**Toy quadcopter with prop guards**

**Who it is for**
- A toy importer supplies large retail chains and renegotiates its price with them every year.
- It needs a ready-to-fly quadcopter with prop guards and a live camera, for teenagers who learn to fly indoors.
- The handset and USB charger exist already and are not part of this job.

**Goals and targets**
- Flight time: 8 minutes on a charge, with a mean draw of 17 W at most.
- Mass: 100 g ready to fly, so that bumps stay mild.
- Lift: at least 1.25 times its own weight on a nearly empty battery.
- It holds its height without help and sends live 640 x 480 video.
- When it drifts slowly into a flat wall, the blades are not what touches.
- If a rotor is held fast, its motor is cut off within a second.
- The battery stays in when the craft falls 500 mm onto its feet.
- The battery is changed by hand. Propellers and worn motors are changed with a small screwdriver.

**Constraints**
- Volume: 100,000 a year.
- It fits, ready to fly, in a carton 450 x 450 x 80 mm inside.
- The charger serves one 3.7 V lithium cell through a BT2.0 plug.
- Use is indoors or in still, dry air, on dusty floors.

**Price**
- 11 US dollars ex works, with camera and battery. The importer expects to be asked for less each year.

**The maker**
- A toy moulder with hand assembly.
- Its presses take mouldings up to 250 x 250 mm.
- It has electric screwdrivers and small hand presses, but no plastic welding.

---

Heights are from the ground. The camera looks toward -y.

**1. What each rotor must lift**

My piece-by-piece estimate is about 117 g, above the 100 g target, so I size the drive for 117 g. Hover takes 0.117 x 9.81 / 4 = 0.29 N per rotor. The 1.25 lift target asks for 0.36 N. The structure is designed for 0.6 N per rotor, about twice hover.

Energy is 17 W x 8 / 60 h = 2.3 Wh. A 650 mAh cell holds 0.65 x 3.7 = 2.4 Wh.

**2. Large, slow propellers**

- I choose 156 mm propellers on axes at ±95 mm. Ideal hover power is T^1.5 / √(2ρA) = 0.29^1.5 / √(2 x 1.2 x 0.0191) = 0.73 W each.
- Small 55 mm propellers straight on the motors would save the gears. Ideal power rises with 156/55, or 2.8 times, which the 17 W can't pay for.
- At 190 mm the axes would move out to about 107 mm to clear the body. With 26 mm for the guard, half the width is 107 + 95 + 26 = 228 mm, too wide for the carton.

The chosen tips clear the body by about 4 mm.

**3. Brushed motors with one gear stage**

Brushless motors last longer, but each needs a three-phase controller. The price aim decides for brushed 8 x 20 mm coreless motors, with one transistor each.

- A 9-tooth pinion drives a 54-tooth wheel of module 0.3, so the ratio is 6:1.
- At 1 A the rotor gets (1.0 - 0.1) x 0.78 x 6 x 0.9 = 3.8 mN m. At 3,600 rpm that is 1.4 W, twice the ideal power, which is a fair allowance for a small blade.
- At the rated 1.8 A it gets 7.2 mN m, and at the 2.4 A limit 9.7 mN m.
- At 4,500 rpm the motor turns at 27,000 rpm, well under its 45,000 rpm without load.

**4. One carrier sets the gear centres**

A PA6 carrier holds the motor and two 1.5 x 4 x 2 mm ball bearings, so one moulding sets the 9.5 mm centre distance. The bearings stand 15.3 mm apart. The carrier could rock about the line through its two screws, so a stay runs from each boss to the motor sleeve.

The steel shaft carries the wheel below and an acetal adapter above. The adapter's nose reaches into the plane of the blades and keeps the propeller square. One cross screw holds the propeller.

**5. Separate arms with a keel**

Arms moulded in one with the body would save eight screws, but a broken arm would scrap the body. Four equal arms share one mould and can be replaced.

- At the outer root screw the bending moment is 0.6 x 93.9 = 56.3 N mm.
- The second screw is 15.8 mm further in and takes 56.3 / 15.8 = 3.56 N.
- The arm is a channel 4.5 mm deep. Two ribs and a pressed-on cover add a closed keel, which makes it about 7.4 mm deep at the outer screw. The motor leads run inside.
- The motor's cap is one with the arm, so no joint lies between them.

**6. A thin polypropylene body**

Body, arms, feet and guards are polypropylene, mostly 0.7 mm thick. ABS at the same thickness would weigh 1.05 / 0.90, a sixth more. The body is a hexagon, 102 mm across flats at its seam and 41 mm high. Bowl and shell both narrow away from the seam, so they leave their moulds freely.

**7. A battery that drops into the hand**

- The cell lies flat in the belly over a hinged door. It comes out with its plug and socket on a slack lead, and they are parted outside.
- An ABS cage on four screws holds cell, hinge and camera, and ties the posts that carry the arms' inner screws.
- The door's spring latch hooks 0.8 mm over the floor's edge. Two ribs, 3 mm deep, stiffen the 0.7 mm door against bowing off it in a fall.
- The arm keels reach about 2 mm lower than these ribs. If a hard fall bends the arms until the belly lands, the keels touch before the ribs.

**8. Quiet places for the sensors**

The flight board stands on four rubber grommets, away from gear vibration. Open-cell foam shields the barometer from rotor wash. The rear of the lid bends down as the power button and pushes a plunger onto the switch.

A blocked motor would draw about 5 A. A shunt under each transistor lets the controller hold 2.4 A and stop all four motors after half a second.

**9. Guards that reach the wall first**

Four full rings of 90 mm radius would take 4 x 565 = 2,260 mm of rail. Two side guards alone need about 1,040 mm, but they leave front and rear open for about 190 mm, where a learner's face can meet the blades. A bow at blade height closes each gap. It makes one rail of about 1,410 mm round all four rotors and costs 2.6 g. Mass decides for this rail over the rings.

The whole rail is 399 mm long, too long for the presses, so it is four quarters joined by pegs at the waists and in the middle of the bows. The bows lie flat, which makes them stiffest toward the blades. The front one covers a strip about 0.6 degrees high in the camera's picture, and 1.8 degrees at its joint. The struts stay low under the blades and rise outside them.

**10. How the pieces are made**

At 100,000 a year every plastic piece is injection moulded.

- Arms, feet, upper shell and lid need no slides. The foot's slots are formed where core and cavity meet on a slant, without slides.
- The bowl needs one slide for the lens. Adapter and propellers need one each for the cross hole.
- Shafts are headed from stainless wire and knurled. Foams are die cut.

**Bought parts**

- Four motors, eight bearings, four grommets
- Cell with protection board, BT2.0 pair, camera head, WiFi board, switch
- Two-pole plugs and sockets, 40 tapping screws of 1.4 mm

**Leads**

- Two leads run through each arm's keel and up into the body, to a plug on the board.
- The battery socket's leads are held at the cage's front bar, so a pull doesn't reach the solder.

**Order of assembly**

1. Press pinions on motors and wheels on shafts. Fit bearings, motor and shaft in the carrier, then press on the adapter.
2. Screw each carrier into its arm.
3. Fix the arms to the bowl with the outer screws, pass the leads up, press on the covers and drive the inner screws.
4. Lay in camera and door, then screw down the cage with its pad and WiFi board.
5. Pass the battery socket down, fit the board and plug in the leads.
6. Fit upper shell, plunger and lid.
7. Fit feet and guards, which share screws.
8. Fit propellers and spinners, then the battery.

**Service**

- A propeller comes off with one screw, its spinner still in place.
- For a motor, remove propeller, guards (those with sockets first), foot, upper shell and wire cover. Then unplug the motor, undo the drive's two screws, lower it out of the cap and pull the motor from its sleeve. A spare motor comes with its pinion pressed on.

**Check against the brief**

- Carton: met, at about 397 x 399 x 70 mm in 450 x 450 x 80 mm.
- Mass 100 g: missed, at an estimated 117 g. The airframe's walls are already mostly 0.7 mm. The 17 g too much is more than a whole cell of 16 g, so no cheap cut is left, and before moulds are cut the importer must be asked whether bumps are still mild enough at this mass plus that of the stiffer drive named below.
- Flight time and 17 W: to be tested. Four motors at 1 A and the camera at 0.3 A make 4.3 A, which gives 9 minutes and 16 W if the cell's whole charge can be used. The stiffer drive will raise this draw, so the test is flown with it fitted.
- Lift: to be tested. An estimated 0.4 N per rotor on a nearly empty cell gives 1.6 / 1.15 = 1.4 times the weight.
- Height hold: to be tested. Video: the camera is 640 x 480, and the link and the view past the front bow are to be tested.
- Wall contact: met in shape, as toward front, rear and sides the guards reach at least 198 mm from the middle and the blades 173 mm, and on the diagonals about 230 and 212 mm. Stiffness is to be tested. The guards are slender and suit slow bumps only. Each bow spans about 300 mm between its struts, so the test includes a push on its middle, where the pegs must hold and the rail must stay off the blades.
- Held rotor: to be tested, set for half a second.
- Battery in a fall: to be tested.
- Dusty floors: to be tested. The bearings are shielded and the sole's slots let grit out, but they also let it in to the open gears. If these wear or jam, the sole must be closed beneath them.
- Battery by hand: met, as latch tab, door and plug need no tool. Propellers and motors by screwdriver: met, though a motor is a long job and the pressed-on wire cover must be prised off.
- Charger: met, with one 3.7 V cell and a BT2.0 plug.
- Press size: met. The guard quarter is the largest moulding, at about 210 x 210 mm where 250 x 250 mm is allowed.
- Volume: to be tested. The moulds suit 100,000 a year, but the hand assembly has yet to be timed.
- Price: not costed. Parts, moulding and assembly time must be added up against the 11 dollars before moulds are ordered, and savings for the yearly price talks have yet to be found. Brushed motors, one arm for all four corners and mouldings with few slides serve it. The 40 screws work against it.
- Weak spot: a safe margin against whirl is missed, as the drive's lowest whirl speed is estimated at 4,900 rpm. Rotors run at 4,500 rpm flat out, and somewhat faster on a full cell, so this is tested first. A whirling rotor can throw a blade, so before release the drive and its seat in the arm must be stiffened until it whirls well above full-cell speed, which costs some mass. How the give divides between shaft, carrier and the arm's cap has to be worked out first, and then which of them to thicken. The model still lacks this stiffening.
- Weak spot: the arms bend at full lift, and the blade tips then pass the body by an estimated 2.7 mm only, which must still be measured on a full cell.

design.py (build123d, millimetres) builds the pieces and their assembly, and ends with product, the parts list, where each made piece names the folder of its shop programs. Its other words: bodies: what moves as one, the first standing still; joins: how the copies of a body hold; joints: a tree, each at 0 in the pose drawn; after: joints that move first; holds_by: the pair that keeps a setting, or hand, or load; lifted: off the floor for this move; couples: gears, screws, belts and cables; followers: pushed along until they touch; cables: drawn only; order: each copy with the way it comes from, and how far; show: about six seconds of the product at work; comes_out: pulls right out; limbs: a latch, tab or flap that bends as part of its piece; yearly: how many are made in a year; spec: the ratings, loads, sizes and flows of such a product; aside: pushed off its place meanwhile; drives: what moves each axis; balances: it walks, flies, swims or balances. Part 1 of 3:

FILE: design.py
"""Toy quadcopter: hexagonal body, four geared brushed rotors, a guard rail all round and a WiFi camera."""
import math
from functools import cache

from build123d import *


# ---------------------------------------------------------------- mouldings and screws
WALL = 0.7  # polypropylene airframe
ABS_WALL = 0.9
DRAFT = math.tan(math.radians(0.6))
PLAY = 0.1  # between mouldings that sit in each other
GRIP = 0.04  # a small plastic seat is this much tight
CATCH_PLAY = 0.15  # behind a barb, so that it always drops in
SMALL_SCREW, SMALL_PILOT, SMALL_CLEAR, SMALL_BOSS, SMALL_WELL = 1.4, 1.1, 1.6, 2.9, 3.0
CASE_SCREW_L, PROP_SCREW_L, BOARD_SCREW_L, ARM_SCREW_L = 5, 4, 4, 6
PILOT_DEPTH = 5
SCREW_SEAT = 0.8  # plastic under a screw's head

# ---------------------------------------------------------------- axes
ROTOR_XY = 95
ARM_REACH = math.hypot(ROTOR_XY, ROTOR_XY)
ARM_ANGLES = (-45, -135, 135, 45)  # front left, front right, rear right, rear left; the nose points to -y
BLADE_ANGLES = (27, -25, 28, 154)
SENSES = (-1, 1, -1, 1)  # -1 is clockwise from above

# ---------------------------------------------------------------- body: rings of (z, half across flats, corner radius, swell of the sides)
BELLY_Z, SEAM_Z, RIM_Z, LID_Z = 29, 50, 69, 70
FLOOR_Z = BELLY_Z + WALL
SEAM_RING = (SEAM_Z, 51, 10, 2.2)
BOWL_RINGS = ((BELLY_Z, 38.5, 8, 1.4), (39.5, 46.5, 9, 1.8), SEAM_RING)
SHELL_RINGS = (SEAM_RING, (59.5, 46.5, 8, 1.7), (RIM_Z, 40.2, 6, 1.2))
LID_RING = (LID_Z, 38.1, 4.5, 1.1)
LID_GAP, LID_EDGE, LID_SKIRT_Z = 0.5, 0.9, 68
LID_ROOT_Y, LID_NOTCH_W, LID_NOTCH_Z = 14, 4, 68.9  # the skirt is notched here, so the lid's rear bends down as the power button
HOOK_PLACES = ((30, -14), (150, 14), (210, 0), (330, 0))  # facet, distance from its middle
HOOK_W, HOOK_Z, HOOK_NOSE, HOOK_PLAY, HOOK_BITE = 3, 60.5, 2, 0.2, 0.5
SHELL_SCREWS = [(x, y) for x in (-34.5, 34.5) for y in (-9.5, 9.5)]
SHELL_BOSS_Z, SHELL_WEB_Z = 52, 64
LIP_DEPTH, LIP_W = 1.6, 2.4  # ribs that locate one shell in the other
BELLY_VENT_X, BELLY_VENT_LS, BELLY_VENT_W, BELLY_VENT_PITCH = 20, (25, 25, 21, 15, 11, 11, 9), 2, 3
LENS_Z, LENS_Y, LENS_TILT = 40.5, -47.05, 30
LENS_HOLE, LENS_RING, LENS_DISH, LENS_DISH_DEPTH = 4.2, 7, 12, 0.5

# ---------------------------------------------------------------- arm and pod, about the rotor's axis with +x outward
ARM_Z, ARM_TOP_Z, CAP_Z = 27.5, 32, 38
ARM_ROOT_R = 29  # from the middle of the body
ARM_ROOT_X, ARM_END_X = ARM_ROOT_R - ARM_REACH, -17
ARM_ROOT_W, ARM_END_W, ARM_EDGE = 26, 16.5, 0.5
INNER_SCREW_R, OUTER_SCREW_R = 24.7, 40.5  # one through the arm's heel under the belly, one at the bowl's edge
INNER_SCREW_X, OUTER_SCREW_X = INNER_SCREW_R - ARM_REACH, OUTER_SCREW_R - ARM_REACH
ARM_PAD_L, ARM_PAD_Z, HEEL_Z = 4.4, 30.4, 28  # undersides of the pads that these screws clamp
# The keel is two ribs under the arm, which the wire cover closes to a box
KEEL_W, KEEL_ROOT_X, KEEL_ROOT_Z, KEEL_TIP_X, KEEL_TIP_Z = 6.6, INNER_SCREW_X - 3.1, 24.6, -22, ARM_Z + WALL
KEEL_RIB_Y, KEEL_END_X = (KEEL_W - WALL) / 2, -17.5  # the ribs end as gussets inside the cap
COVER_PEG_X, COVER_PEG_PITCH, COVER_PEG_PAIRS, COVER_PEG_D, COVER_PEG_L, COVER_BOSS = -25, 15, 5, 1.2, 2.2, 2.5
GUSSET_Z = 38.5  # top of the bowl's rib over each arm
WIRE_HOLE_X, WIRE_HOLE_L, WIRE_HOLE_W = ARM_ROOT_X + 5.5, 4.6, 4.2  # the motor's plug passes it flat
SEAT_WINDOW_L, SEAT_WINDOW_YS, SKIN_WINDOW_Y = 7.4, (0.6, 11), 3.8  # ways for the leads and for air
# Rings of (z, outer corner, side corner, inner corner, corner radius)
SOLE_RING = (0, (9.5, 5.6), (-0.5, 11.3), (-11, 5.2), 3.5)
NECK_RING = (20, (11.7, 7), (-1, 14.3), (-15.4, 6.3), 4)
POD_SEAM_RING = (ARM_Z, (15.7, 10.7), (-1, 21.2), (-21, 9.8), 5)
BAND_RING = (29.5, (15.6, 10.65), (-1, 21.1), (-20.9, 9.75), 5)
CROWN_RING = (CAP_Z, (12.3, 8.4), (-2.5, 17.2), (-19.8, 7.4), 10)
FOOT_RINGS, CAP_RINGS = (SOLE_RING, NECK_RING, POD_SEAM_RING), (POD_SEAM_RING, BAND_RING, CROWN_RING)
POD_EDGE, CAP_SWELL = 1.0, 0.4
FLARE_WALL = 1.28 * WALL  # level, through the sloping flare
HUB_HOLE = 9.4
VENT_L, VENT_W = 5, 1.2
CAP_VENTS = ((10.1, 0, 90), (-17.6, 0, 90), (-4.4, 13.6, 10), (-4.4, -13.6, -10), (-11, 10.8, 30), (-11, -10.8, -30))  # x, y, angle
MOTOR_VENT_R, MOTOR_VENT_ARC = 4.7, 32
FOOT_SLOT_Z, FOOT_SLOT_L, FOOT_SLOT_W, FOOT_SLOT_PITCH = 8, 7, 1.3, 3.9
DRAIN_X, DRAIN_D = -15.9, 1.5
SOLE_VENT_X, SOLE_VENT_LS, SOLE_VENT_W, SOLE_VENT_PITCH = -7.5, (11.5, 17, 17, 11.5), 3.7, 4.5
CARRIER_SCREWS, CARRIER_SCREW_Z = [(0, y) for y in (-8.6, 8.6)], 35.6
FOOT_SCREWS = [(-1, y) for y in (-16, 16)]
EAR_D = SMALL_WELL + 2 * WALL + 0.1

# ---------------------------------------------------------------- guard, in the quarter +x +y
COLLAR_Z, COLLAR_TOP_Z, COLLAR_PLAY = 20.2, 25.7, 0.05
COLLAR_END, COLLAR_END_R = ((4, 24), (-14, 13.6), (-9.5, 5.5)), 4.5  # the plan that trims each end of the collar
WAIST_X, WAIST_Y, WAIST_Z = 166.5, 10.5, 42.5
BOW_X, BOW_Y, BOW_Z = 70, 196.8, 46.5  # the bow closes the front or rear at blade height, and lies flat from here to the middle
RAIL_BENDS = (((199.5, 125), 30), ((154, 171), 200), ((120.5, BOW_Y), 40))  # corner in plan, radius
RAIL_TIP = (93.5, BOW_Y)  # the bow begins here
RAIL_HEIGHTS = (WAIST_Z, 44.7, 45.9, 46.5, 47, 46.6, 46.5, BOW_Z)  # at even steps from waist to tip
RAIL_W, RAIL_EDGE, RAIL_T, RAIL_LEAN = 5.3, 0.85, 1.6, 33  # width in plan, upright thickness at its edges and at its crown, degrees up toward the outside
RAIL_STEPS = 44
STRUTS = (((100.5, 107.5), 52.3), ((108, 88), -25))  # start inside the collar, heading
STRUT_W, STRUT_ROUND, STRUT_KNEE, STRUT_KNEE_Z = 5.4, 0.6, 10, 33.2  # the knee lies this far inside the rail
PEG_YS, PEG_D, PEG_L, PEG_BITE, SOCKET_D = (-2.6, -7.8), 1.8, 3, 0.1, 3.4

# ---------------------------------------------------------------- rotor drive
MODULE, PINION_TEETH, GEAR_TEETH, SHIFT, BACKLASH = 0.3, 9, 54, 0.3, 0.03
RATIO = GEAR_TEETH / PINION_TEETH
MOTOR_X = -(MODULE * (PINION_TEETH + GEAR_TEETH) / 2 + 0.05)
MOTOR_D, MOTOR_L, MOTOR_SHAFT, MOTOR_SHAFT_OUT, MOTOR_NOSE, MOTOR_Z = 8, 20, 1.0, 5, 3, 15.5  # coreless motor 8 x 20
BEARING_BORE, BEARING_D, BEARING_W, INNER_RING_D, OUTER_RING_BORE = 1.5, 4, 2, 2.4, 3.1  # ball bearing 681X
BALL_CIRCLE, BALL_D = 2.7, 0.7
CARRIER_Z, CARRIER_TOP_Z, SLEEVE_Z, CARRIER_WALL, CARRIER_RIB, CARRIER_BORE = 14.7, 32, 25.5, 0.6, 0.7, 3.25
CARRIER_BOSS_Z, SOCKET_DEPTH = 29, 0.8
MOTOR_PLAY, MOTOR_BITE, MOTOR_RIB = 0.15, 0.15, 0.9
BEARING_ZS = (CARRIER_Z, CARRIER_TOP_Z - BEARING_W)
SHAFT_D, SHAFT_L, SHAFT_Z, SHAFT_CHAMFER, END_FLOAT = 1.48, 27, 11.5, 0.2, 0.4
SHAFT_END_D, SHAFT_STEP_Z = 1.3, 33  # the upper knurl raises this end to 1.4, which passes the bearings' 1.5 bores
GEAR_Z, GEAR_W, GEAR_WEB, GEAR_RIM_D, GEAR_HUB_D, GEAR_HOLE_D, GEAR_HOLE_R = 12.4, 1.6, 0.8, 13.6, 3.3, 3.9, 4.25
PINION_TOP_Z, HUB_END = 14.4, 0.85
ADAPTER_D, ADAPTER_FLAT, ADAPTER_TOP_Z, ADAPTER_NECK_D = 4.8, 1.65, 42.6, 3.2
NOSE_D, NOSE_TOP_Z, HUB_PLAY = 2.4, 48.6, 0.05  # the adapter's nose guides the hub in the plane of the blades

# ---------------------------------------------------------------- propeller
STEM_Z, STEM_D, HUB_Z, HUB_D, HUB_TOP_Z, SPINNER_TIP_Z = 37.8, 7, 46.3, 10.3, 49.8, 58.5
CROSS_SCREW_Z, CROSS_SEAT = 40.3, 2.5
HUB_TOP_D, HUB_ROOM_D, HUB_ROOM_Z = 9.9, 8.4, 44.2  # the hub is cored from above
SPIGOT_L, SPIGOT_BITE = 3, 0.1  # the spinner is pressed into it
# Rows of (radius, leading edge y, z, trailing edge y, z, thickness), for an anticlockwise blade
BLADE = ((3, 3.2, 48.3, -3.4, 45.6, 1.3), (8, 6.1, 49.2, -8, 44, 1.1), (14, 8.4, 49.5, -10.2, 42.8, 0.95), (21, 9.5, 49.3, -10.7, 42.5, 0.85),
         (29, 9.2, 48.9, -10.6, 42.9, 0.8), (38, 8.3, 48.5, -10, 43.5, 0.77), (48, 7.3, 48.1, -9.1, 44, 0.75), (59, 6.4, 47.7, -8.1, 44.4, 0.73),
         (70, 5.7, 47.4, -6.9, 44.8, 0.72), (78, 5.1, 47.1, -5.8, 45.1, 0.72))  # the tips clear the bowl by 4
BLADE_NOSE, BLADE_TAIL = 0.7, 0.74  # upright at the leading edge, square to the chord at the trailing one: the least wall that fills
BLADE_CAMBER, BLADE_TIP_R = 0.05, 2.5

# ---------------------------------------------------------------- battery bay, boards and camera
CELL_W, CELL_L, CELL_T = 25, 43, 8  # lithium polymer pouch 802540 with its protection board
CELL_Z, CELL_HEADROOM, LEAD_ROOM = FLOOR_Z + 0.05, 0.6, 3.7  # plug, socket and their slack leads lie over the cell
BAY_W, BAY_L, BAY_TOP_Z = CELL_W + 1, CELL_L + 1.5, FLOOR_Z + CELL_T + LEAD_ROOM
CELL_PAD_W, CELL_PAD_L, CELL_PAD_T, CELL_PAD_Y = 14, 6, 5, 16  # squeezed by over a quarter, it presses the cell on the door and the door on its barb
CAGE_TOP_Z, BEAM_Z = BAY_TOP_Z + ABS_WALL, FLOOR_Z + CELL_T + CELL_HEADROOM
CAGE_SCREW_XY = INNER_SCREW_R * math.cos(math.radians(45))  # the cage ties the four posts that the arms' heels are screwed to
CAGE_SCREWS = [(x * CAGE_SCREW_XY, y * CAGE_SCREW_XY) for y in (-1, 1) for x in (-1, 1)]
CAGE_LEG, SIDE_LEG, CAGE_BAR, CAGE_EYE, FORK_L = 3, 2.2, 3, 4.2, 4.4
CAGE_TIE_X, CAGE_TIE_W = 18.6, 1.6  # the side ties pass outside the board's posts
DOOR_T = WALL
DOOR_Z = FLOOR_Z - DOOR_T
PLUG_BAY_W, DOOR_GAP = 15, 0.2  # room for a finger at the plug and the cell's end
HINGE_Y, HINGE_D, HINGE_L = -32, 1.6, 2.2
HINGE_Z = FLOOR_Z + HINGE_D / 2 + 0.05
BEAM_X = PLUG_BAY_W / 2 + DOOR_GAP + PLAY + ABS_WALL / 2
END_LEG_X, END_LEG_Y = BEAM_X + (CAGE_LEG - ABS_WALL) / 2, (BAY_L + ABS_WALL) / 2
DOOR_VENT_L, DOOR_VENT_W, DOOR_VENT_PITCH = 19, 2.9, 3.9
DOOR_RIB_H, DOOR_RIB_END_H, DOOR_RIB_START = 3, 2, 2  # the ribs start this far behind the hinge, and pass the belly as the door opens
LATCH_Y, LATCH_W, LATCH_T, LATCH_GAP, LATCH_H, LATCH_BARB, LATCH_TAB = 22.6, 11, 1.25, 2, 10, 0.8, 1.5  # 3.5 N on the tab frees it
LATCH_END_Y, LATCH_FOLD_Z = LATCH_Y + 2 * LATCH_T + LATCH_GAP, BELLY_Z + LATCH_H - LATCH_T - LATCH_GAP / 2
CELL_PLUG_W, CELL_PLUG_T, CELL_PLUG_L, CELL_SOCKET_L, CELL_PLUG_IN = 6.4, 3.4, 6, 8, 3.8  # BT2.0 pair
CELL_PLUG_X, CELL_PLUG_Y, CELL_PLUG_Z = -4, -10, CELL_Z + CELL_T + CELL_PLUG_T / 2  # the middle of the socket's mouth
POWER_LEAD_D, POWER_LEAD_PITCH, LEAD_RUNG_Y = 1.3, 2, 3  # 20 AWG
LEAD_GRIP_X, LEAD_GRIP_Y = 5.7, -CAGE_SCREW_XY - (CAGE_BAR + POWER_LEAD_D) / 2  # the socket's leads wrap the cage's front bar here
BOARD_W, BOARD_L, BOARD_T, BOARD_Y, BOARD_Z, BOARD_CORNER = 40, 36, 0.8, 12.5, 45, 3
BOARD_HOLES = [(x, y) for x in (-16, 16) for y in (-14.5, 14.5)]  # the switch lies between them
BOARD_TOP_Z = BOARD_Z + BOARD_T
GROMMET_HOLE, GROMMET_BORE, GROMMET_D, GROMMET_FLANGE = 4, 3, 6.5, 1.2
POST_FIN, WASHER_HEAD_D = 2.8, 4
SWITCH_AT, BAROMETER_AT = (0, 13.5), (-8.8, 13.5)  # on the board
SWITCH_W, SWITCH_H, SWITCH_BODY_H, SWITCH_BUTTON, SWITCH_TRAVEL, SWITCH_SPAN, SWITCH_PITCH = 6, 5, 3.5, 3.5, 0.25, 9, 4.5
PLUNGER_Y = BOARD_Y + SWITCH_AT[1]
PLUNGER_D, PLUNGER_HEAD_D, GUIDE_Z, GUIDE_TOP_Z = 2.2, 4.4, 61, 65.2  # the lid can push the plunger 1.6 before it lands, and the switch needs 0.65
PLUNGER_SLACK = 0.4  # under the lid, so that no stack of tolerances holds the switch down
BACKSTOP_Y, BACKSTOP_W, BACKSTOP_GAP = BOARD_Y + BOARD_L / 2 - 0.8, 3, 0.5  # a rib under the switch meets the board on a hard push
# Pico-EZmate sockets on the board (x, y, angle of the leads): four motors, then the camera's supply
SOCKETS = ((16.4, -5, 0), (-16.4, -5, 180), (-16.4, 5, 180), (16.4, 5, 0), (7.5, -14.4, -90))
SOCKET_W, SOCKET_L, SOCKET_H, PLUG_W, LEAD_PITCH, LEAD_Z = 4.2, 4.5, 1.55, 3.2, 1.2, 1.2
CELL_PADS = ((-2.4, -15.2), (2.4, -15.2))
FOAM_W, FOAM_T, FOAM_CORNER = 6, 4, 0.5
CAMERA_W, CAMERA_L, CAMERA_BACK_Y, CAMERA_NOSE_Y = 8, 4, -38.5, -45.8
FLAT_LEAD_W, CLAW_L, CLAW_LIP = 6, 2, 2.5  # the camera's flat lead leaves between two claws
CLAW_X, CLAW_Y, CLAW_Z = (FLAT_LEAD_W + ABS_WALL) / 2 + PLAY, CAMERA_BACK_Y + CATCH_PLAY, LENS_Z + CAMERA_W / 2 + PLAY
WIFI_W, WIFI_L, WIFI_T, WIFI_Z, TAPE_W, TAPE_L, TAPE_T = 24, 14, 0.8, 47.5, 6, 8, 1
MAST_Y, MAST_TOP_Z = -30.4, WIFI_Z + TAPE_L + 0.5  # the WiFi board stands on this face, in free air ahead of the cell

UP = (Align.CENTER, Align.CENTER, Align.MIN)
DOWN = (Align.CENTER, Align.CENTER, Align.MAX)


# ================================================================ forms that several pieces share
def post(d, root_z, end_z):
    """A drafted round, d across at its free end."""
    length = abs(end_z - root_z)
    return Solid.make_cone(d / 2 + DRAFT * length, d / 2, length, Plane((0, 0, root_z), z_dir=(0, 0, end_z - root_z)))


def pin(d, z0, z1):
    """A straight round between two heights."""
    return Solid.make_cylinder(d / 2, abs(z1 - z0), Plane.XY.offset(min(z0, z1)))


def pilot(d, mouth_z, way):
    """A drafted hole for a tapping screw, d across half way down; way is 1 if it runs upward."""
    return post(d - DRAFT * PILOT_DEPTH, mouth_z, mouth_z + way * PILOT_DEPTH)


def rib(x0, x1, thick, root_z, end_z):
    """A drafted rib along x, as thick as given at its free edge."""
    ends = ((root_z, DRAFT * abs(end_z - root_z)), (end_z, 0))
    return Solid.make_loft([Wire.make_polygon([(x0 - g, -thick / 2 - g, z), (x1 + g, -thick / 2 - g, z), (x1 + g, thick / 2 + g, z), (x0 - g, thick / 2 + g, z)]) for z, g in ends], ruled=True)


def rounded(corners, radius, z, swell=0):
    """A level polygon with round corners, whose sides may swell."""
    with BuildSketch(Plane.XY.offset(z)) as outline:
        with BuildLine():
            for a, b in zip(corners, corners[1:] + corners[:1]):
                SagittaArc(a, b, -swell) if swell else Line(a, b)
        make_face()
        fillet(outline.vertices(), radius)
    return outline.sketch.face()


def hexagon(ring, inset=0, z=None):
    """One ring of the body."""
    level, flats, radius, swell = ring
    reach = (flats - inset - swell) / math.cos(math.radians(30))
    corners = [(reach * math.cos(k * math.pi / 3), reach * math.sin(k * math.pi / 3)) for k in range(6)]
    return rounded(corners, radius - inset, level if z is None else z, swell)


def body_sections(rings, wall=0):
    """The three rings of bowl or shell, moved in by a wall that is measured square to the slope."""
    low, high = ((b[1] - a[1]) / (b[0] - a[0]) for a, b in zip(rings, rings[1:]))
    slopes = (1.5 * low - 0.5 * high, (low + high) / 2, 1.5 * high - 0.5 * low)
    return [hexagon(ring, wall * math.hypot(1, slope)) for ring, slope in zip(rings, slopes)]


def pod_ring(rings, z):
    """Corners and corner radius of the foot or cap at a height."""
    low, high = rings[:2] if z <= rings[1][0] else rings[1:]
    t = (z - low[0]) / (high[0] - low[0])
    half = [Vector(a) + (Vector(b) - Vector(a)) * t for a, b in zip(low[1:4], high[1:4])]
    return half + [Vector(p.X, -p.Y) for p in reversed(half)], low[4] + (high[4] - low[4]) * t


def pod_section(rings, z, inset=0):
    corners, radius = pod_ring(rings, z)
    moved = []
    for before, corner, after in zip(corners[-1:] + corners[:-1], corners, corners[1:] + corners[:1]):
        a, b = (before - corner).normalized(), (after - corner).normalized()
        moved.append(corner + (a + b) * (inset / a.cross(b).length))
    return rounded(moved, radius - inset, z)


def foot_facets(z):
    """A place in the middle of each facet of the foot, x pointing out; the facet under the arm is the third."""
    corners, _ = pod_ring(FOOT_RINGS, z)
    sides = zip(corners, corners[1:] + corners[:1])
    return [Location((a + b) / 2, math.degrees(math.atan2((b - a).Y, (b - a).X)) - 90) for a, b in sides]


def arm_section(z, inset=0):
    """The arm in plan. It widens toward the root, which keys it in its seat."""
    root, end = ARM_ROOT_W / 2 - inset, ARM_END_W / 2 - inset
    return rounded([(ARM_ROOT_X + inset, -root), (ARM_END_X, -end), (ARM_END_X, end), (ARM_ROOT_X + inset, root)], 1.6 - inset, z)


def seat_windows(inner_y, z):
    """Two openings through a wall that begins at z, where the arm's root lies under the bowl."""
    x0, x1, outer_y = ARM_ROOT_X + 1.2, ARM_ROOT_X + 1.2 + SEAT_WINDOW_L, SEAT_WINDOW_YS[1]
    return [Solid.extrude(rounded([(x0, side * inner_y), (x1, side * inner_y), (x1, side * outer_y), (x0, side * outer_y)], 1, z), (0, 0, WALL)) for side in (-1, 1)]


def keel_at(x):
    """The height of the keel's lower edge."""
    return min(KEEL_ROOT_Z + (KEEL_TIP_Z - KEEL_ROOT_Z) * (x - KEEL_ROOT_X) / (KEEL_TIP_X - KEEL_ROOT_X), KEEL_TIP_Z)


def keel_section(z, inset=0):
    """The keel in plan; it runs on into the cap."""
    start, half = KEEL_ROOT_X + inset, KEEL_W / 2 - inset
    return Face(Wire.make_polygon([(start, -half, z), (KEEL_END_X, -half, z), (KEEL_END_X, half, z), (start, half, z)]))


def under_keel(top, bottom):
    """The layer between two depths under the keel's lower edge."""
    line = [(x, keel_at(x)) for x in (KEEL_ROOT_X - 1, KEEL_TIP_X, 0)]
    side = Wire.make_polygon([(x, -ARM_ROOT_W, z - top) for x, z in line] + [(x, -ARM_ROOT_W, z - bottom) for x, z in reversed(line)])
    return Solid.extrude(Face(side), (0, 2 * ARM_ROOT_W, 0))


def bay_outline(grow=0):
    """The door's outline: over the cell, the bend of its leads and the latch."""
    front = 0.3 - BAY_L / 2 - grow
    with BuildSketch() as outline:
        with Locations((0, front)):
            Rectangle(BAY_W - 0.6 + 2 * grow, LATCH_Y + LATCH_T + grow - front, align=(Align.CENTER, Align.MIN))
        with Locations((0, HINGE_Y - HINGE_D - grow)):
            Rectangle(PLUG_BAY_W + 2 * grow, -HINGE_Y, align=(Align.CENTER, Align.MIN))
        Rectangle(LATCH_W + 2 * grow, LATCH_END_Y + grow, align=(Align.CENTER, Align.MIN))
    return outline.sketch


def gear_outline(teeth, shift):
    """Involute teeth, 20 degrees, with one tooth on +x."""
    pressure = math.radians(20)
    pitch = MODULE * teeth / 2
    base, root, tip = pitch * math.cos(pressure), pitch - MODULE * (1.25 - shift), pitch + MODULE * (1 + shift)
    involute = lambda a: math.tan(a) - a
    half = lambda r: (MODULE * (math.pi / 2 + 2 * shift * math.tan(pressure)) - BACKLASH / 2) / (2 * pitch) + involute(pressure) - involute(math.acos(min(base / r, 1)))
    at = lambda r, a: (r * math.cos(a), r * math.sin(a))
    start, step = max(root, base), 2 * math.pi / teeth
    radii, edges = (start, (start + tip) / 2, tip), []
    for k in range(teeth):
        rising, falling = [at(r, k * step - half(r)) for r in radii], [at(r, k * step + half(r)) for r in reversed(radii)]
        gap = [at(root, k * step + half(start)), at(root, (k + 1) * step - half(start))]
        gap = [falling[-1], *gap, at(start, (k + 1) * step - half(start))] if root < base else gap
        edges += [Edge.make_three_point_arc(*rising), Edge.make_line(rising[-1], falling[0]), Edge.make_three_point_arc(*falling)]
        edges += [Edge.make_line(a, b) for a, b in zip(gap, gap[1:])]
    return Face(Wire(edges))


def hook_place(facet, along):
    """Turns +x onto a point of the lid's swelling edge."""
    _, flats, _, swell = LID_RING
    radius = (((flats - swell) * math.tan(math.radians(30))) ** 2 + swell ** 2) / (2 * swell)
    return Rot(0, 0, facet) * Pos(flats - radius, 0) * Rot(0, 0, math.degrees(along / radius)) * Pos(radius - flats, 0)


HOOKS = [hook_place(*place) for place in HOOK_PLACES]
PODS = [Rot(0, 0, angle) * Pos(ARM_REACH, 0, 0) for angle in ARM_ANGLES]
POSTS = [(x, y + BOARD_Y) for x, y in BOARD_HOLES]
COVER_PEGS = [(x, y, keel_at(x)) for x in (COVER_PEG_X - k * COVER_PEG_PITCH for k in range(COVER_PEG_PAIRS)) for y in (-KEEL_RIB_Y, KEEL_RIB_Y)]
LENS_PLANE = Plane((0, LENS_Y, LENS_Z), x_dir=(1, 0, 0), z_dir=(0, -math.cos(math.radians(LENS_TILT)), -math.sin(math.radians(LENS_TILT))))


# ================================================================ body
def make_lower_bowl():
    grommet_z = BOARD_Z - GROMMET_FLANGE
    post_top_z = BOARD_TOP_Z + GROMMET_FLANGE
    with BuildPart() as bowl:
        loft(body_sections(BOWL_RINGS))
        with BuildPart(mode=Mode.SUBTRACT):  # the room, less what stands in it
            loft(body_sections(BOWL_RINGS, WALL))
            split(bisect_by=Plane.XY.offset(FLOOR_Z))
            hood = Solid.make_loft([arm_section(z, -PLAY - WALL - more).outer_wire() for z, more in ((BELLY_Z, 0.1), (ARM_TOP_Z + WALL, 0))], ruled=True)
            footings = [Pos(x, y) * pin(2 * POST_FIN + 1, BELLY_Z, SEAM_Z) for x, y in POSTS]
            for pod in PODS:  # the motor's plug comes up through a window
                add(pod * hood - [pod * window - footings for window in seat_windows(SEAT_WINDOW_YS[0], ARM_TOP_Z)], mode=Mode.SUBTRACT)
            with Locations(*PODS):
                with Locations((OUTER_SCREW_X, 0)):
                    add(post(SMALL_BOSS + 0.3, ARM_TOP_Z, ARM_TOP_Z + PILOT_DEPTH + WALL), mode=Mode.SUBTRACT)
                add(rib(INNER_SCREW_X, SEAM_RING[1] - ARM_REACH, WALL, BELLY_Z, GUSSET_Z), mode=Mode.SUBTRACT)  # ties post, boss and wall
            with Locations(*CAGE_SCREWS):
                add(post(SMALL_BOSS, BELLY_Z, BAY_TOP_Z), mode=Mode.SUBTRACT)
            with Locations(*POSTS):
                add(post(SMALL_BOSS, BELLY_Z, post_top_z), mode=Mode.SUBTRACT)
                add(Rot(0, 0, 90) * rib(-POST_FIN, POST_FIN, WALL, BELLY_Z, grommet_z), mode=Mode.SUBTRACT)
            with Locations((0, BACKSTOP_Y)):
                add(rib(-BACKSTOP_W / 2, BACKSTOP_W / 2, WALL, BELLY_Z, BOARD_Z - BACKSTOP_GAP), mode=Mode.SUBTRACT)
                add(Rot(0, 0, 90) * rib(0, 20, WALL, BELLY_Z, GUSSET_Z - 2), mode=Mode.SUBTRACT)
            # toes that back the cage's front legs, so that a crash can't fold them
            with Locations(*[Location((side * END_LEG_X, -END_LEG_Y - ABS_WALL / 2 - CATCH_PLAY), -90) for side in (-1, 1)]):
                add(rib(0, CAGE_LEG, WALL, BELLY_Z, ARM_TOP_Z), mode=Mode.SUBTRACT)
            # pocket for the 8 x 8 camera head: two cheeks, and a seat with a step before the head's front face
            cheek_x, seat_z = (CAMERA_W + WALL) / 2 + PLAY, LENS_Z - CAMERA_W / 2
            for x, end, top in ((-cheek_x, CAMERA_BACK_Y, seat_z + CAMERA_W), (cheek_x, CAMERA_BACK_Y, seat_z + CAMERA_W),
                                (0, CAMERA_BACK_Y, seat_z), (0, CAMERA_BACK_Y - CAMERA_L - PLAY, seat_z + 0.8)):
                add(Pos(x, 0) * Rot(0, 0, 90) * rib(-SEAM_RING[1], end, WALL, BELLY_Z, top), mode=Mode.SUBTRACT)
            add(LENS_PLANE * Pos(0, 0, -WALL - LENS_DISH_DEPTH) * Solid.make_cone(LENS_DISH / 2 - 1, LENS_DISH / 2 + 2, 1), mode=Mode.SUBTRACT)
        # wells for the shell's screws
        with Locations(*SHELL_SCREWS):
            add(post(SMALL_WELL + 2 * WALL, BELLY_Z + WALL / 2, SHELL_BOSS_Z + SOCKET_DEPTH))
            add(post(SMALL_WELL, BELLY_Z, SHELL_BOSS_Z - SCREW_SEAT), mode=Mode.SUBTRACT)
            add(pin(SMALL_BOSS + PLAY, SHELL_BOSS_Z, SHELL_BOSS_Z + SOCKET_DEPTH), mode=Mode.SUBTRACT)
            add(pin(SMALL_CLEAR, SHELL_BOSS_Z - SCREW_SEAT, SHELL_BOSS_Z), mode=Mode.SUBTRACT)
        # arm seats, each with two pilot holes
        seat = Solid.make_loft([arm_section(z, -PLAY - more).outer_wire() for z, more in ((ARM_Z, 0.1), (ARM_TOP_Z, 0))], ruled=True)
        with Locations(*PODS):
            add(seat, mode=Mode.SUBTRACT)
            for x, z in ((INNER_SCREW_X, BELLY_Z), (OUTER_SCREW_X, ARM_TOP_Z)):
                add(Pos(x, 0) * pilot(SMALL_PILOT, z, 1), mode=Mode.SUBTRACT)
        with Locations(*CAGE_SCREWS):
            add(pilot(SMALL_PILOT, BAY_TOP_Z, -1), mode=Mode.SUBTRACT)
        with Locations(*POSTS):
            add(pilot(SMALL_PILOT, post_top_z, -1), mode=Mode.SUBTRACT)
            add(post(SMALL_BOSS - 2 * WALL, BELLY_Z, post_top_z - PILOT_DEPTH - WALL), mode=Mode.SUBTRACT)  # cored against sinks
        extrude(Pos(0, 0, BELLY_Z) * bay_outline(DOOR_GAP), WALL, mode=Mode.SUBTRACT)
        with BuildSketch(Plane.XY.offset(BELLY_Z)):  # air for the boards comes in here and leaves round the lid
            for k, length in enumerate(BELLY_VENT_LS):
                with GridLocations(2 * (BELLY_VENT_X + k * BELLY_VENT_PITCH), 0, 2, 1):
                    SlotOverall(length, BELLY_VENT_W, rotation=90)
        extrude(amount=WALL, mode=Mode.SUBTRACT)
        # the lens looks out of a shallow dish with a ring in it
        with BuildSketch(LENS_PLANE * Rot(90, 0, 0)):
            Polygon((0, 1), (0, -LENS_DISH_DEPTH), (LENS_RING / 2 - 1.2, -LENS_DISH_DEPTH), (LENS_RING / 2, -0.1), (LENS_RING / 2 + 0.6, -LENS_DISH_DEPTH),
                    (LENS_DISH / 2 - 0.4, -LENS_DISH_DEPTH), (LENS_DISH / 2 + 0.8, 1), align=None)
        revolve(axis=Axis(LENS_PLANE.origin, LENS_PLANE.z_dir), mode=Mode.SUBTRACT)
        with BuildSketch(Plane.XZ.offset(-CAMERA_BACK_Y + CAMERA_L)):
            with Locations((0, LENS_Z)):
                Circle(LENS_HOLE / 2)
        extrude(amount=10, mode=Mode.SUBTRACT)
    return bowl.part


def make_upper_shell():
    outside = SEAM_RING[1] + 5
    with BuildPart() as shell:
        loft(body_sections(SHELL_RINGS))
        with BuildPart(mode=Mode.SUBTRACT):  # the room and the lid's opening, less the ribs
            loft(body_sections(SHELL_RINGS, WALL))
            split(bisect_by=Plane.XY.offset(RIM_Z - WALL), keep=Keep.BOTTOM)
            extrude(hexagon(LID_RING, -LID_GAP, RIM_Z - 2 * WALL), 2 * WALL, dir=(0, 0, 1))
            # webs that carry the screw bosses and the plunger's guide, and bear the lid (the rear one stops its stroke); four more centre it and catch its hooks
            webs = [(Location((x, y), math.degrees(math.atan2(math.copysign(1, y), math.copysign(math.sqrt(3), x)))), SHELL_WEB_Z, LID_SKIRT_Z) for x, y in SHELL_SCREWS]
            webs += [(Location((0, 2 - LID_RING[1]), -90), LID_SKIRT_Z - 3, LID_SKIRT_Z), (Location((0, PLUNGER_Y), 90), GUIDE_Z + 1, GUIDE_TOP_Z)]
            webs += [(place * Pos(LID_RING[1] + HOOK_PLAY + 0.05, 0), HOOK_Z, LID_SKIRT_Z) for place in HOOKS]
            for place, low, high in webs:
                web = place * rib(0, 20, WALL, RIM_Z, low)
                add(web - Solid.extrude(hexagon(LID_RING, -LID_GAP, high), (0, 0, 5)), mode=Mode.SUBTRACT)
        with Locations(*SHELL_SCREWS):
            add(post(SMALL_BOSS, LID_SKIRT_Z - 0.4, SHELL_BOSS_Z))
            add(pilot(SMALL_PILOT, SHELL_BOSS_Z, 1), mode=Mode.SUBTRACT)
            add(post(SMALL_BOSS - 2 * WALL, LID_SKIRT_Z, SHELL_BOSS_Z + PILOT_DEPTH + WALL), mode=Mode.SUBTRACT)
        with Locations((0, PLUNGER_Y)):
            add(post(PLUNGER_D + 3 * PLAY + 2 * WALL, GUIDE_TOP_Z, GUIDE_Z))
            add(post(PLUNGER_D + 2 * PLAY, GUIDE_Z, GUIDE_TOP_Z), mode=Mode.SUBTRACT)
        # a locating tab on each facet reaches into the bowl
        inner = SEAM_RING[1] - WALL - 2 * PLAY
        with BuildPart(mode=Mode.PRIVATE) as tab:
            with BuildSketch(Plane.XZ):
                Polygon((inner - LIP_W, SEAM_Z - LIP_DEPTH), (inner - 0.8, SEAM_Z - LIP_DEPTH), (inner, SEAM_Z), (inner + 0.4, SEAM_Z), (inner - LIP_W - 0.1, SEAM_Z + 7), align=None)
            extrude(amount=WALL, both=True)
            add(rib(0, outside, WALL, SEAM_Z + 8, SEAM_Z - LIP_DEPTH - 1), mode=Mode.INTERSECT)
        with PolarLocations(0, 6, 30):
            add(tab.part)
    return shell.part


def make_lid():
    edge = LID_RING[1]
    barb, ledge = edge + HOOK_PLAY + 0.05 + HOOK_BITE, HOOK_Z - CATCH_PLAY
    with BuildPart() as lid:
        loft([hexagon(LID_RING, 0, LID_SKIRT_Z), hexagon(LID_RING, 0.05, LID_Z - LID_EDGE), hexagon(LID_RING, LID_EDGE, LID_Z)], ruled=True)
        loft([hexagon(LID_RING, WALL, LID_SKIRT_Z), hexagon(LID_RING, WALL + 0.05, LID_Z - WALL - 0.5), hexagon(LID_RING, WALL + 0.55, LID_Z - WALL)], ruled=True, mode=Mode.SUBTRACT)
        with Locations((0, LID_ROOT_Y, LID_NOTCH_Z)):
            Box(3 * edge, LID_NOTCH_W, LID_Z - LID_SKIRT_Z, align=DOWN, mode=Mode.SUBTRACT)
        # snap hooks; their barbs stand outside the lid's outline, so the mould needs no slide
        with BuildSketch(Plane.XZ, mode=Mode.PRIVATE) as hook:
            Polygon((edge - WALL - 0.2, LID_Z - WALL / 2), (edge - WALL, ledge - HOOK_NOSE), (edge, ledge - HOOK_NOSE), (barb, ledge - 0.3),
                    (barb, ledge), (edge + 0.09, ledge), (edge + 0.02, LID_SKIRT_Z), (edge - 0.1, LID_SKIRT_Z + 0.3), (edge - WALL / 2, LID_Z - WALL), align=None)
        for place in HOOKS:
            add(place * extrude(hook.sketch, HOOK_W / 2, both=True, mode=Mode.PRIVATE))
    return lid.part


def make_switch_plunger():
    """Carries a push on the rear of the lid down to the power switch"""
    top = LID_Z - WALL - PLUNGER_SLACK
    with BuildPart() as plunger:
        add(post(PLUNGER_D - 0.3, GUIDE_Z - 1, BOARD_TOP_Z + SWITCH_H))
        add(post(PLUNGER_D - 0.15, top - 1, GUIDE_Z - 1))
        add(pin(PLUNGER_HEAD_D, top - 1, top))
    return plunger.part


def make_battery_cage():
    """A ladder on four screws over the door: it holds the cell, the door's pegs, the camera and the WiFi board"""
    front, rear = HINGE_Y - FORK_L / 2, END_LEG_Y + ABS_WALL / 2
    side_x = (BAY_W + ABS_WALL) / 2
    along_y, from_front = Rot(0, 0, 90), (Align.CENTER, Align.MIN)
    with BuildPart() as cage:
        with BuildSketch(Plane.XY.offset(BAY_TOP_Z)):
            with Locations((-BEAM_X, front - 0.2), (BEAM_X, front - 0.2)):
                Rectangle(ABS_WALL + 0.3, rear - front + 0.4, align=from_front)
            with GridLocations(0, 2 * CAGE_SCREW_XY, 1, 2):
                Rectangle(2 * CAGE_SCREW_XY, CAGE_BAR)
            with GridLocations(2 * CAGE_TIE_X, 0, 2, 1):
                Rectangle(CAGE_TIE_W, 2 * CAGE_SCREW_XY)
            with GridLocations(2 * END_LEG_X, 2 * END_LEG_Y, 2, 2):
                Rectangle(CAGE_LEG + 0.3, ABS_WALL + 0.3)
            with Locations(*CAGE_SCREWS):
                Circle(CAGE_EYE / 2)
                Circle(SMALL_CLEAR / 2, mode=Mode.SUBTRACT)
            # rungs over the pad and the socket's leads, and under the mast; none lies over the plug, so a knock can't press it into the pouch
            for y, wide in ((CELL_PAD_Y, CELL_PAD_L), (LEAD_RUNG_Y, CAGE_BAR / 2), (MAST_Y, CAGE_BAR)):
                with Locations((0, y)):
                    Rectangle(2 * BEAM_X, wide)
            with Locations((0, CLAW_Y)):
                Rectangle(2 * CLAW_X + ABS_WALL + 0.1, MAST_Y - CLAW_Y, align=from_front)
            with Locations((0, (CLAW_Y + MAST_Y) / 2)):
                RectangleRounded(FLAT_LEAD_W - 1.5, CAGE_BAR + 1, 1, mode=Mode.SUBTRACT)
            # a finger that pinches the socket's leads against the front bar
            with Locations((BEAM_X, LEAD_GRIP_Y - POWER_LEAD_D / 2)):
                Rectangle(BEAM_X - LEAD_GRIP_X + POWER_LEAD_PITCH, 1.2, align=(Align.MAX, Align.MAX))
        extrude(amount=ABS_WALL)
        # two beams stiffen it and stop the cell; the shut door stops on the rear legs
        with GridLocations(2 * BEAM_X, 0, 2, 1):
            add(along_y * rib(front, rear, ABS_WALL, BAY_TOP_Z, BEAM_Z))
            add(along_y * rib(front, front + FORK_L, ABS_WALL, BAY_TOP_Z, FLOOR_Z))
        with GridLocations(2 * side_x, 2 * CAGE_SCREW_XY, 2, 2):
            add(along_y * rib(-SIDE_LEG / 2, SIDE_LEG / 2, ABS_WALL, BAY_TOP_Z, FLOOR_Z))
        with GridLocations(BEAM_X + side_x, 2 * CAGE_SCREW_XY, 2, 2):
            add(rib((BEAM_X - side_x) / 2, (side_x - BEAM_X) / 2, ABS_WALL, BAY_TOP_Z, BEAM_Z))
        with GridLocations(2 * END_LEG_X, 2 * END_LEG_Y, 2, 2):
            add(rib(-CAGE_LEG / 2, CAGE_LEG / 2, ABS_WALL, BAY_TOP_Z, FLOOR_Z))
        # forks over the door's pegs
        with BuildSketch(Plane.YZ):
            with Locations((HINGE_Y, HINGE_Z)):
                Circle(HINGE_D / 2 + PLAY)
                Rectangle(HINGE_D + 2 * PLAY, HINGE_D, align=(Align.CENTER, Align.MAX))
        extrude(amount=BAY_W, both=True, mode=Mode.SUBTRACT)
        # two claws back the camera and hook over it
        for x in (-CLAW_X, CLAW_X):
            with BuildSketch(Plane.YZ.offset(x)):
                Polygon((CLAW_Y, CAGE_TOP_Z), (CLAW_Y + CLAW_L + 0.5, CAGE_TOP_Z), (CLAW_Y + CLAW_L, CLAW_Z + ABS_WALL), (CLAW_Y - CLAW_LIP, CLAW_Z + ABS_WALL),
                        (CLAW_Y - CLAW_LIP, CLAW_Z), (CLAW_Y, CLAW_Z), align=None)
            extrude(amount=ABS_WALL / 2, both=True)
        with Locations((0, MAST_Y + ABS_WALL / 2)):
            add(rib(-TAPE_W / 2, TAPE_W / 2, ABS_WALL, CAGE_TOP_Z, MAST_TOP_Z))
    return cage.part


def make_battery_door():
    """Swings on two pegs; a folded spring latch with a thumb tab keeps it shut"""
    leg = LATCH_END_Y - LATCH_T
    ledge = FLOOR_Z + CATCH_PLAY
    with BuildPart() as door:
        extrude(Pos(0, 0, DOOR_Z) * bay_outline(), DOOR_T)
        with Locations((0, LATCH_Y + LATCH_T, DOOR_Z), (0, HINGE_Y - 10, DOOR_Z)):
            Box(BAY_W, 10, DOOR_T, align=(Align.CENTER, Align.MIN, Align.MIN), mode=Mode.SUBTRACT)
        with BuildSketch(Plane.XY.offset(DOOR_Z)):  # slots that cool the cell
            with GridLocations(DOOR_VENT_PITCH, DOOR_VENT_L + 2, 6, 2):
                SlotOverall(DOOR_VENT_L, DOOR_VENT_W, rotation=90)
        extrude(amount=DOOR_T, mode=Mode.SUBTRACT)
        with BuildPart():  # two ribs between the slots carry the cell to hinge and latch, so the door can't bow off its barb
            start, end, low = HINGE_Y + DOOR_RIB_START, LATCH_Y + LATCH_T, DOOR_Z - DOOR_RIB_H
            with GridLocations(2 * DOOR_VENT_PITCH, 0, 2, 1):
                add(Rot(0, 0, 90) * rib(start, end, WALL, DOOR_Z, low))
            with BuildSketch(Plane.YZ):
                Polygon((start, DOOR_Z), (-BAY_L / 2, low), (0, low), (end - 0.1, DOOR_Z - DOOR_RIB_END_H), (end, DOOR_Z), align=None)
            extrude(amount=BAY_W, both=True, mode=Mode.INTERSECT)
        # knuckles and pegs
        for side in (-1, 1):
            with BuildSketch(Plane.YZ.offset(side * PLUG_BAY_W / 2)):
                with Locations((HINGE_Y, HINGE_Z)):
                    Circle(HINGE_D / 2 + 0.3)
                Polygon((HINGE_Y, DOOR_Z), (HINGE_Y + 4, DOOR_Z), (HINGE_Y + 4, FLOOR_Z), (HINGE_Y, HINGE_Z + HINGE_D / 2 + 0.25), align=None)
            extrude(amount=-side * 1.2)
            with BuildSketch(Plane.YZ.offset(side * PLUG_BAY_W / 2)):
                with Locations((HINGE_Y, HINGE_Z)):
                    Circle(HINGE_D / 2)
            extrude(amount=side * HINGE_L)
        with BuildSketch(Plane.YZ):
            with BuildLine():
                Polyline((LATCH_Y + 0.1, LATCH_FOLD_Z), (LATCH_Y, DOOR_Z), (LATCH_Y + LATCH_T, DOOR_Z), (LATCH_Y + LATCH_T + 0.1, LATCH_FOLD_Z))
                RadiusArc((LATCH_Y + LATCH_T + 0.1, LATCH_FOLD_Z), (leg - 0.1, LATCH_FOLD_Z), LATCH_GAP / 2 - 0.095)
                Polyline((leg - 0.1, LATCH_FOLD_Z), (leg, BELLY_Z - LATCH_TAB), (LATCH_END_Y, BELLY_Z - LATCH_TAB), (LATCH_END_Y + 0.04, FLOOR_Z - 0.4), (LATCH_END_Y + 0.04, ledge),
                         (LATCH_END_Y + DOOR_GAP + LATCH_BARB, ledge), (LATCH_END_Y + DOOR_GAP + LATCH_BARB, ledge + 0.3), (LATCH_END_Y, ledge + 2.7), (LATCH_END_Y - 0.1, LATCH_FOLD_Z))
                RadiusArc((LATCH_END_Y - 0.1, LATCH_FOLD_Z), (LATCH_Y + 0.1, LATCH_FOLD_Z), -(LATCH_GAP / 2 + LATCH_T - 0.095))
            make_face()
        extrude(amount=LATCH_W / 2, both=True)
    return door.part


# ================================================================ arm and pod
@cache
def cap_body(wall=0):
    """The pod's cap, solid, or the room inside a wall."""
    with BuildPart() as cap:
        band = pod_section(CAP_RINGS, BAND_RING[0], wall * 1.05)
        loft([pod_section(CAP_RINGS, ARM_Z, wall), band], ruled=True)
        loft([band, pod_section(CAP_RINGS, (BAND_RING[0] + CAP_Z) / 2, wall * 1.12 - CAP_SWELL), pod_section(CAP_RINGS, CAP_Z - wall, wall * 1.2 - CAP_SWELL * wall / 3)])
        fillet(cap.faces().sort_by(Axis.Z)[-1].edges(), POD_EDGE - wall * 0.7)
    return cap.part


def arm_body(wall=0):
    """The arm, solid, or the channel inside a wall."""
    with BuildPart() as arm:
        loft([arm_section(ARM_Z, wall), arm_section(ARM_TOP_Z - wall, wall + 0.1)], ruled=True)
        if not wall:
            fillet(arm.faces().sort_by(Axis.Z)[-1].edges(), ARM_EDGE)
    return arm.part

def make_arm():
    under_z, skin_z, low_z = CAP_Z - WALL, ARM_TOP_Z - WALL, KEEL_ROOT_Z - 0.2
    draft = DRAFT * (skin_z - low_z)
    seat_z = CARRIER_SCREW_Z - SCREW_SEAT
    with BuildPart() as arm:
        add(arm_body())
        add(cap_body())
        with BuildPart(mode=Mode.SUBTRACT):  # the channel, with a cross rib at the bowl's edge and one at the cap
            add(arm_body(WALL))
            for x, low in ((OUTER_SCREW_X, ARM_Z + 1.2), (KEEL_TIP_X + 1.4, ARM_Z)):
                with Locations(Location((x, 0), -90), Location((x, 0), 90)):
                    add(rib(KEEL_RIB_Y + 0.2, ARM_ROOT_W / 2, WALL, ARM_TOP_Z, low), mode=Mode.SUBTRACT)
        with BuildPart():  # the keel; its heel reaches on under the belly
            loft([keel_section(low_z), keel_section(skin_z, -draft)], ruled=True)
            loft([keel_section(low_z, WALL), keel_section(skin_z, WALL + draft)], ruled=True, mode=Mode.SUBTRACT)
            with Locations((ARM_ROOT_X + WALL / 2, 0, BELLY_Z)):
                Box(ARM_ROOT_R, ARM_ROOT_W, ARM_TOP_Z, align=(Align.MAX, Align.CENTER, Align.MIN), mode=Mode.SUBTRACT)
            with Locations((KEEL_ROOT_X + WALL / 2, 0, HEEL_Z)):
                Box(ARM_ROOT_X - KEEL_ROOT_X, 2 * KEEL_RIB_Y, BELLY_Z - HEEL_Z, align=(Align.MIN, Align.CENTER, Align.MIN))
            with Locations((OUTER_SCREW_X, 0, ARM_PAD_Z)):
                Box(ARM_PAD_L, 2 * KEEL_RIB_Y, skin_z - ARM_PAD_Z, align=UP)
            with Locations(*[(x, y) for x, y, _ in COVER_PEGS]):
                add(post(COVER_BOSS, skin_z, low_z))
                add(post(COVER_PEG_D - 0.25, low_z, skin_z), mode=Mode.SUBTRACT)
            add(under_keel(0, ARM_Z), mode=Mode.SUBTRACT)
            with BuildSketch(*[Pos(x, y, z - 0.2) for x, y, z in COVER_PEGS]):  # six flats bite each peg
                RegularPolygon((COVER_PEG_D - PEG_BITE) / 2, 6, major_radius=False)
            extrude(amount=COVER_PEG_L + 0.5, mode=Mode.SUBTRACT)
        with BuildPart(mode=Mode.SUBTRACT):  # the room in the cap, with the foot's bosses tied to its wall
            add(cap_body(WALL))
            for x, y in FOOT_SCREWS:
                add(Pos(x, y) * post(SMALL_BOSS, CAP_Z, ARM_Z - 1), mode=Mode.SUBTRACT)
                add(Location((x, y), math.copysign(90, y)) * rib(0, 6, WALL, CAP_Z, ARM_Z + 0.5), mode=Mode.SUBTRACT)
            with Locations((0, -KEEL_RIB_Y), (0, KEEL_RIB_Y)):
                add(rib(KEEL_TIP_X, KEEL_END_X, WALL, CAP_Z, KEEL_TIP_Z), mode=Mode.SUBTRACT)
            add(rib(MOTOR_X + MOTOR_D / 4, MOTOR_X + MOTOR_D / 2, WALL, CAP_Z, MOTOR_Z + MOTOR_L + PLAY), mode=Mode.SUBTRACT)  # keeps the motor down
        with Locations(*FOOT_SCREWS):
            add(pin(SMALL_BOSS, COLLAR_TOP_Z + WALL, ARM_Z))
            add(post(SMALL_PILOT - 0.15, COLLAR_TOP_Z + WALL, CAP_Z - 2), mode=Mode.SUBTRACT)  # cored deep against sinks
        # wells for the carrier's screws, each with a socket for its boss
        with Locations(*CARRIER_SCREWS):
            add(post(SMALL_WELL + 2 * WALL, under_z + WALL / 2, seat_z - SOCKET_DEPTH))
            add(post(SMALL_WELL, CAP_Z, CARRIER_SCREW_Z), mode=Mode.SUBTRACT)
            add(pin(SMALL_CLEAR, seat_z, CARRIER_SCREW_Z), mode=Mode.SUBTRACT)
            add(pin(SMALL_BOSS + PLAY, seat_z - SOCKET_DEPTH, seat_z), mode=Mode.SUBTRACT)
        with BuildSketch(Plane.XY.offset(CAP_Z)):  # the hub's hole and the vents
            Circle(HUB_HOLE / 2)
            with Locations(*[Location((x, y), angle) for x, y, angle in CAP_VENTS]):
                SlotOverall(VENT_L, VENT_W)
            for angle in (45, 135, 225, 315):
                SlotArc(Edge.make_circle(MOTOR_VENT_R, Plane((MOTOR_X, 0, 0)), angle - MOTOR_VENT_ARC / 2, angle + MOTOR_VENT_ARC / 2), VENT_W - 0.1)
        extrude(amount=-WALL, mode=Mode.SUBTRACT)
        with Locations((INNER_SCREW_X, 0), (OUTER_SCREW_X, 0)):
            add(pin(SMALL_CLEAR, HEEL_Z, ARM_TOP_Z), mode=Mode.SUBTRACT)
        with Locations((WIRE_HOLE_X, 0, ARM_TOP_Z)):
            Box(WIRE_HOLE_L, WIRE_HOLE_W, WALL, align=DOWN, mode=Mode.SUBTRACT)
        add(seat_windows(SKIN_WINDOW_Y, skin_z), mode=Mode.SUBTRACT)
    return arm.part


def make_wire_cover():
    """Closes the keel to a box round the leads. Ten pegs carry the shear, the inner screw holds its root, and its tip lies on the foot's rim"""
    with BuildPart() as cover:
        with BuildSketch():
            add(keel_section(0))
            split(bisect_by=Plane.YZ.offset(POD_SEAM_RING[3][0] + 2), keep=Keep.BOTTOM)
            with Locations(*[(x, y) for x, y, _ in COVER_PEGS]):
                Circle(COVER_BOSS / 2)
        extrude(amount=ARM_TOP_Z)
        add(under_keel(0, WALL), mode=Mode.INTERSECT)
        with Locations((INNER_SCREW_X, 0)):
            add(post(SMALL_WELL + 2 * WALL, keel_at(INNER_SCREW_X) - WALL / 2, HEEL_Z))
            add(post(SMALL_WELL, KEEL_ROOT_Z - 1, HEEL_Z - SCREW_SEAT), mode=Mode.SUBTRACT)
            add(pin(SMALL_CLEAR, KEEL_ROOT_Z, HEEL_Z), mode=Mode.SUBTRACT)
        with Locations(*COVER_PEGS):
            add(pin(COVER_PEG_D, -WALL / 2, COVER_PEG_L - 0.3))
            with Locations((0, 0, COVER_PEG_L - 0.3)):
                Cone(COVER_PEG_D / 2, COVER_PEG_D / 2 - 0.2, 0.3, align=UP)
    return cover.part


@cache
def foot_body(part_of_wall=0):
    """The foot, solid, or what lies inside so much of its wall."""
    wall, flare = WALL * part_of_wall, FLARE_WALL * part_of_wall
    levels = ((wall, wall * 1.02), (NECK_RING[0], wall * 1.03), (NECK_RING[0] + 1, flare), (ARM_Z, flare))
    with BuildPart() as foot:
        loft([pod_section(FOOT_RINGS, z, inset) for z, inset in (levels if wall else levels[:2] + levels[3:])], ruled=True)
        fillet(foot.faces().sort_by(Axis.Z)[0].edges(), POD_EDGE - wall * 0.7)
    return foot.part


def make_foot():
    with BuildPart() as foot:
        add(foot_body())
        with BuildPart(mode=Mode.SUBTRACT):
            add(foot_body(1))
            with Locations(*FOOT_SCREWS):
                add(post(EAR_D + 2 * PLAY + 2 * WALL, FOOT_SLOT_Z, COLLAR_TOP_Z + WALL), mode=Mode.SUBTRACT)
        with Locations(*FOOT_SCREWS):  # pockets for the guard's ears
            add(post(EAR_D + 2 * PLAY, FOOT_SLOT_Z, COLLAR_TOP_Z), mode=Mode.SUBTRACT)
            add(pin(SMALL_CLEAR, COLLAR_TOP_Z, ARM_Z), mode=Mode.SUBTRACT)
        # a pair of cooling slots in five of the facets
        for number, facet in enumerate(foot_facets(FOOT_SLOT_Z)):
            if number != 2:
                with BuildSketch(Plane(facet * Plane.YZ.location)):
                    with Locations((0, FOOT_SLOT_Z)), GridLocations(FOOT_SLOT_PITCH, 0, 2, 1):
                        SlotOverall(FOOT_SLOT_L, FOOT_SLOT_W, rotation=90)
                extrude(amount=2, both=True, mode=Mode.SUBTRACT)
        with Locations((DRAIN_X, 0)):
            add(pin(DRAIN_D, NECK_RING[0] - 5, ARM_Z), mode=Mode.SUBTRACT)
        with BuildSketch():  # the sole lets out air and grit
            for k, length in enumerate(SOLE_VENT_LS):
                with Locations((SOLE_VENT_X + k * SOLE_VENT_PITCH, 0)):
                    SlotOverall(length, SOLE_VENT_W, rotation=90)
        extrude(amount=WALL, mode=Mode.SUBTRACT)
        # tabs that locate it in the cap
        with BuildSketch(Plane.XZ, mode=Mode.PRIVATE) as tab:
            Polygon((-LIP_W, ARM_Z - 3.4), (-FLARE_WALL / 2, ARM_Z - 0.1), (-FLARE_WALL, ARM_Z - 0.1), (-FLARE_WALL - 0.2, ARM_Z + LIP_DEPTH), (0.1 - LIP_W, ARM_Z + LIP_DEPTH), align=None)
        for number in (0, 4, 5):
            add(foot_facets(ARM_Z)[number] * extrude(tab.sketch, WALL / 2, both=True, mode=Mode.PRIVATE))
    return foot.part


# ================================================================ guard
@cache
def rail_stations():
    """Middle of the rail at even steps from the waist's corner to the tip, each with the level way to the outside."""
    points = [Vector(WAIST_X, WAIST_Y), *(Vector(corner) for corner, _ in RAIL_BENDS), Vector(RAIL_TIP)]
    edges, last = [], points[0]
    for before, corner, after, (_, radius) in zip(points, points[1:], points[2:], RAIL_BENDS):
        a, b = (before - corner).normalized(), (after - corner).normalized()
        run = radius / math.tan(math.radians(a.get_angle(b)) / 2)
        edges += [Edge.make_line(last, corner + a * run), Edge.make_tangent_arc(corner + a * run, -a, corner + b * run)]
        last = corner + b * run
    plan = Wire([*edges, Edge.make_line(last, points[-1])])
    heights = Edge.make_spline([Vector(k, z) for k, z in enumerate(RAIL_HEIGHTS)], parameters=list(range(len(RAIL_HEIGHTS))))
    stations = []
    for k in range(RAIL_STEPS + 1):
        t = k / RAIL_STEPS
        along = plan.tangent_at(t)
        stations.append((plan.position_at(t) + Vector(0, 0, heights.geom_adaptor().Value(t * (len(RAIL_HEIGHTS) - 1)).Y()), Vector(along.Y, -along.X)))
    stations[0] = (stations[0][0], Vector(1, 0))
    return stations


def rail_edges(middle, outward, lean):
    """Inner and outer edge of the leaning rail, half way up."""
    across = (outward + Vector(0, 0, math.tan(math.radians(lean)))) * (RAIL_W / 2)
    return middle - across, middle + across


def rail_section(middle, outward, lean=RAIL_LEAN):
    """Flat below and crowned on top."""
    inner, outer = rail_edges(middle, outward, lean)
    half = Vector(0, 0, RAIL_EDGE / 2)
    crown = Edge.make_three_point_arc(outer + half, middle - half + Vector(0, 0, RAIL_T), inner + half)
    return Face(Wire([*Wire.make_polygon([inner + half, inner - half, outer - half, outer + half], close=False).edges(), crown]))


def waist_section(y, drop=0):
    return rail_section(Vector(WAIST_X, y, WAIST_Z - drop), Vector(1, 0))


def bow_section(x, drop=0):
    """The lean fades out between the rail's tip and the flat of the bow."""
    lean = RAIL_LEAN * max(0, (x - BOW_X) / (RAIL_TIP[0] - BOW_X))
    return rail_section(Vector(x, BOW_Y, BOW_Z - drop), Vector(0, 1), lean)
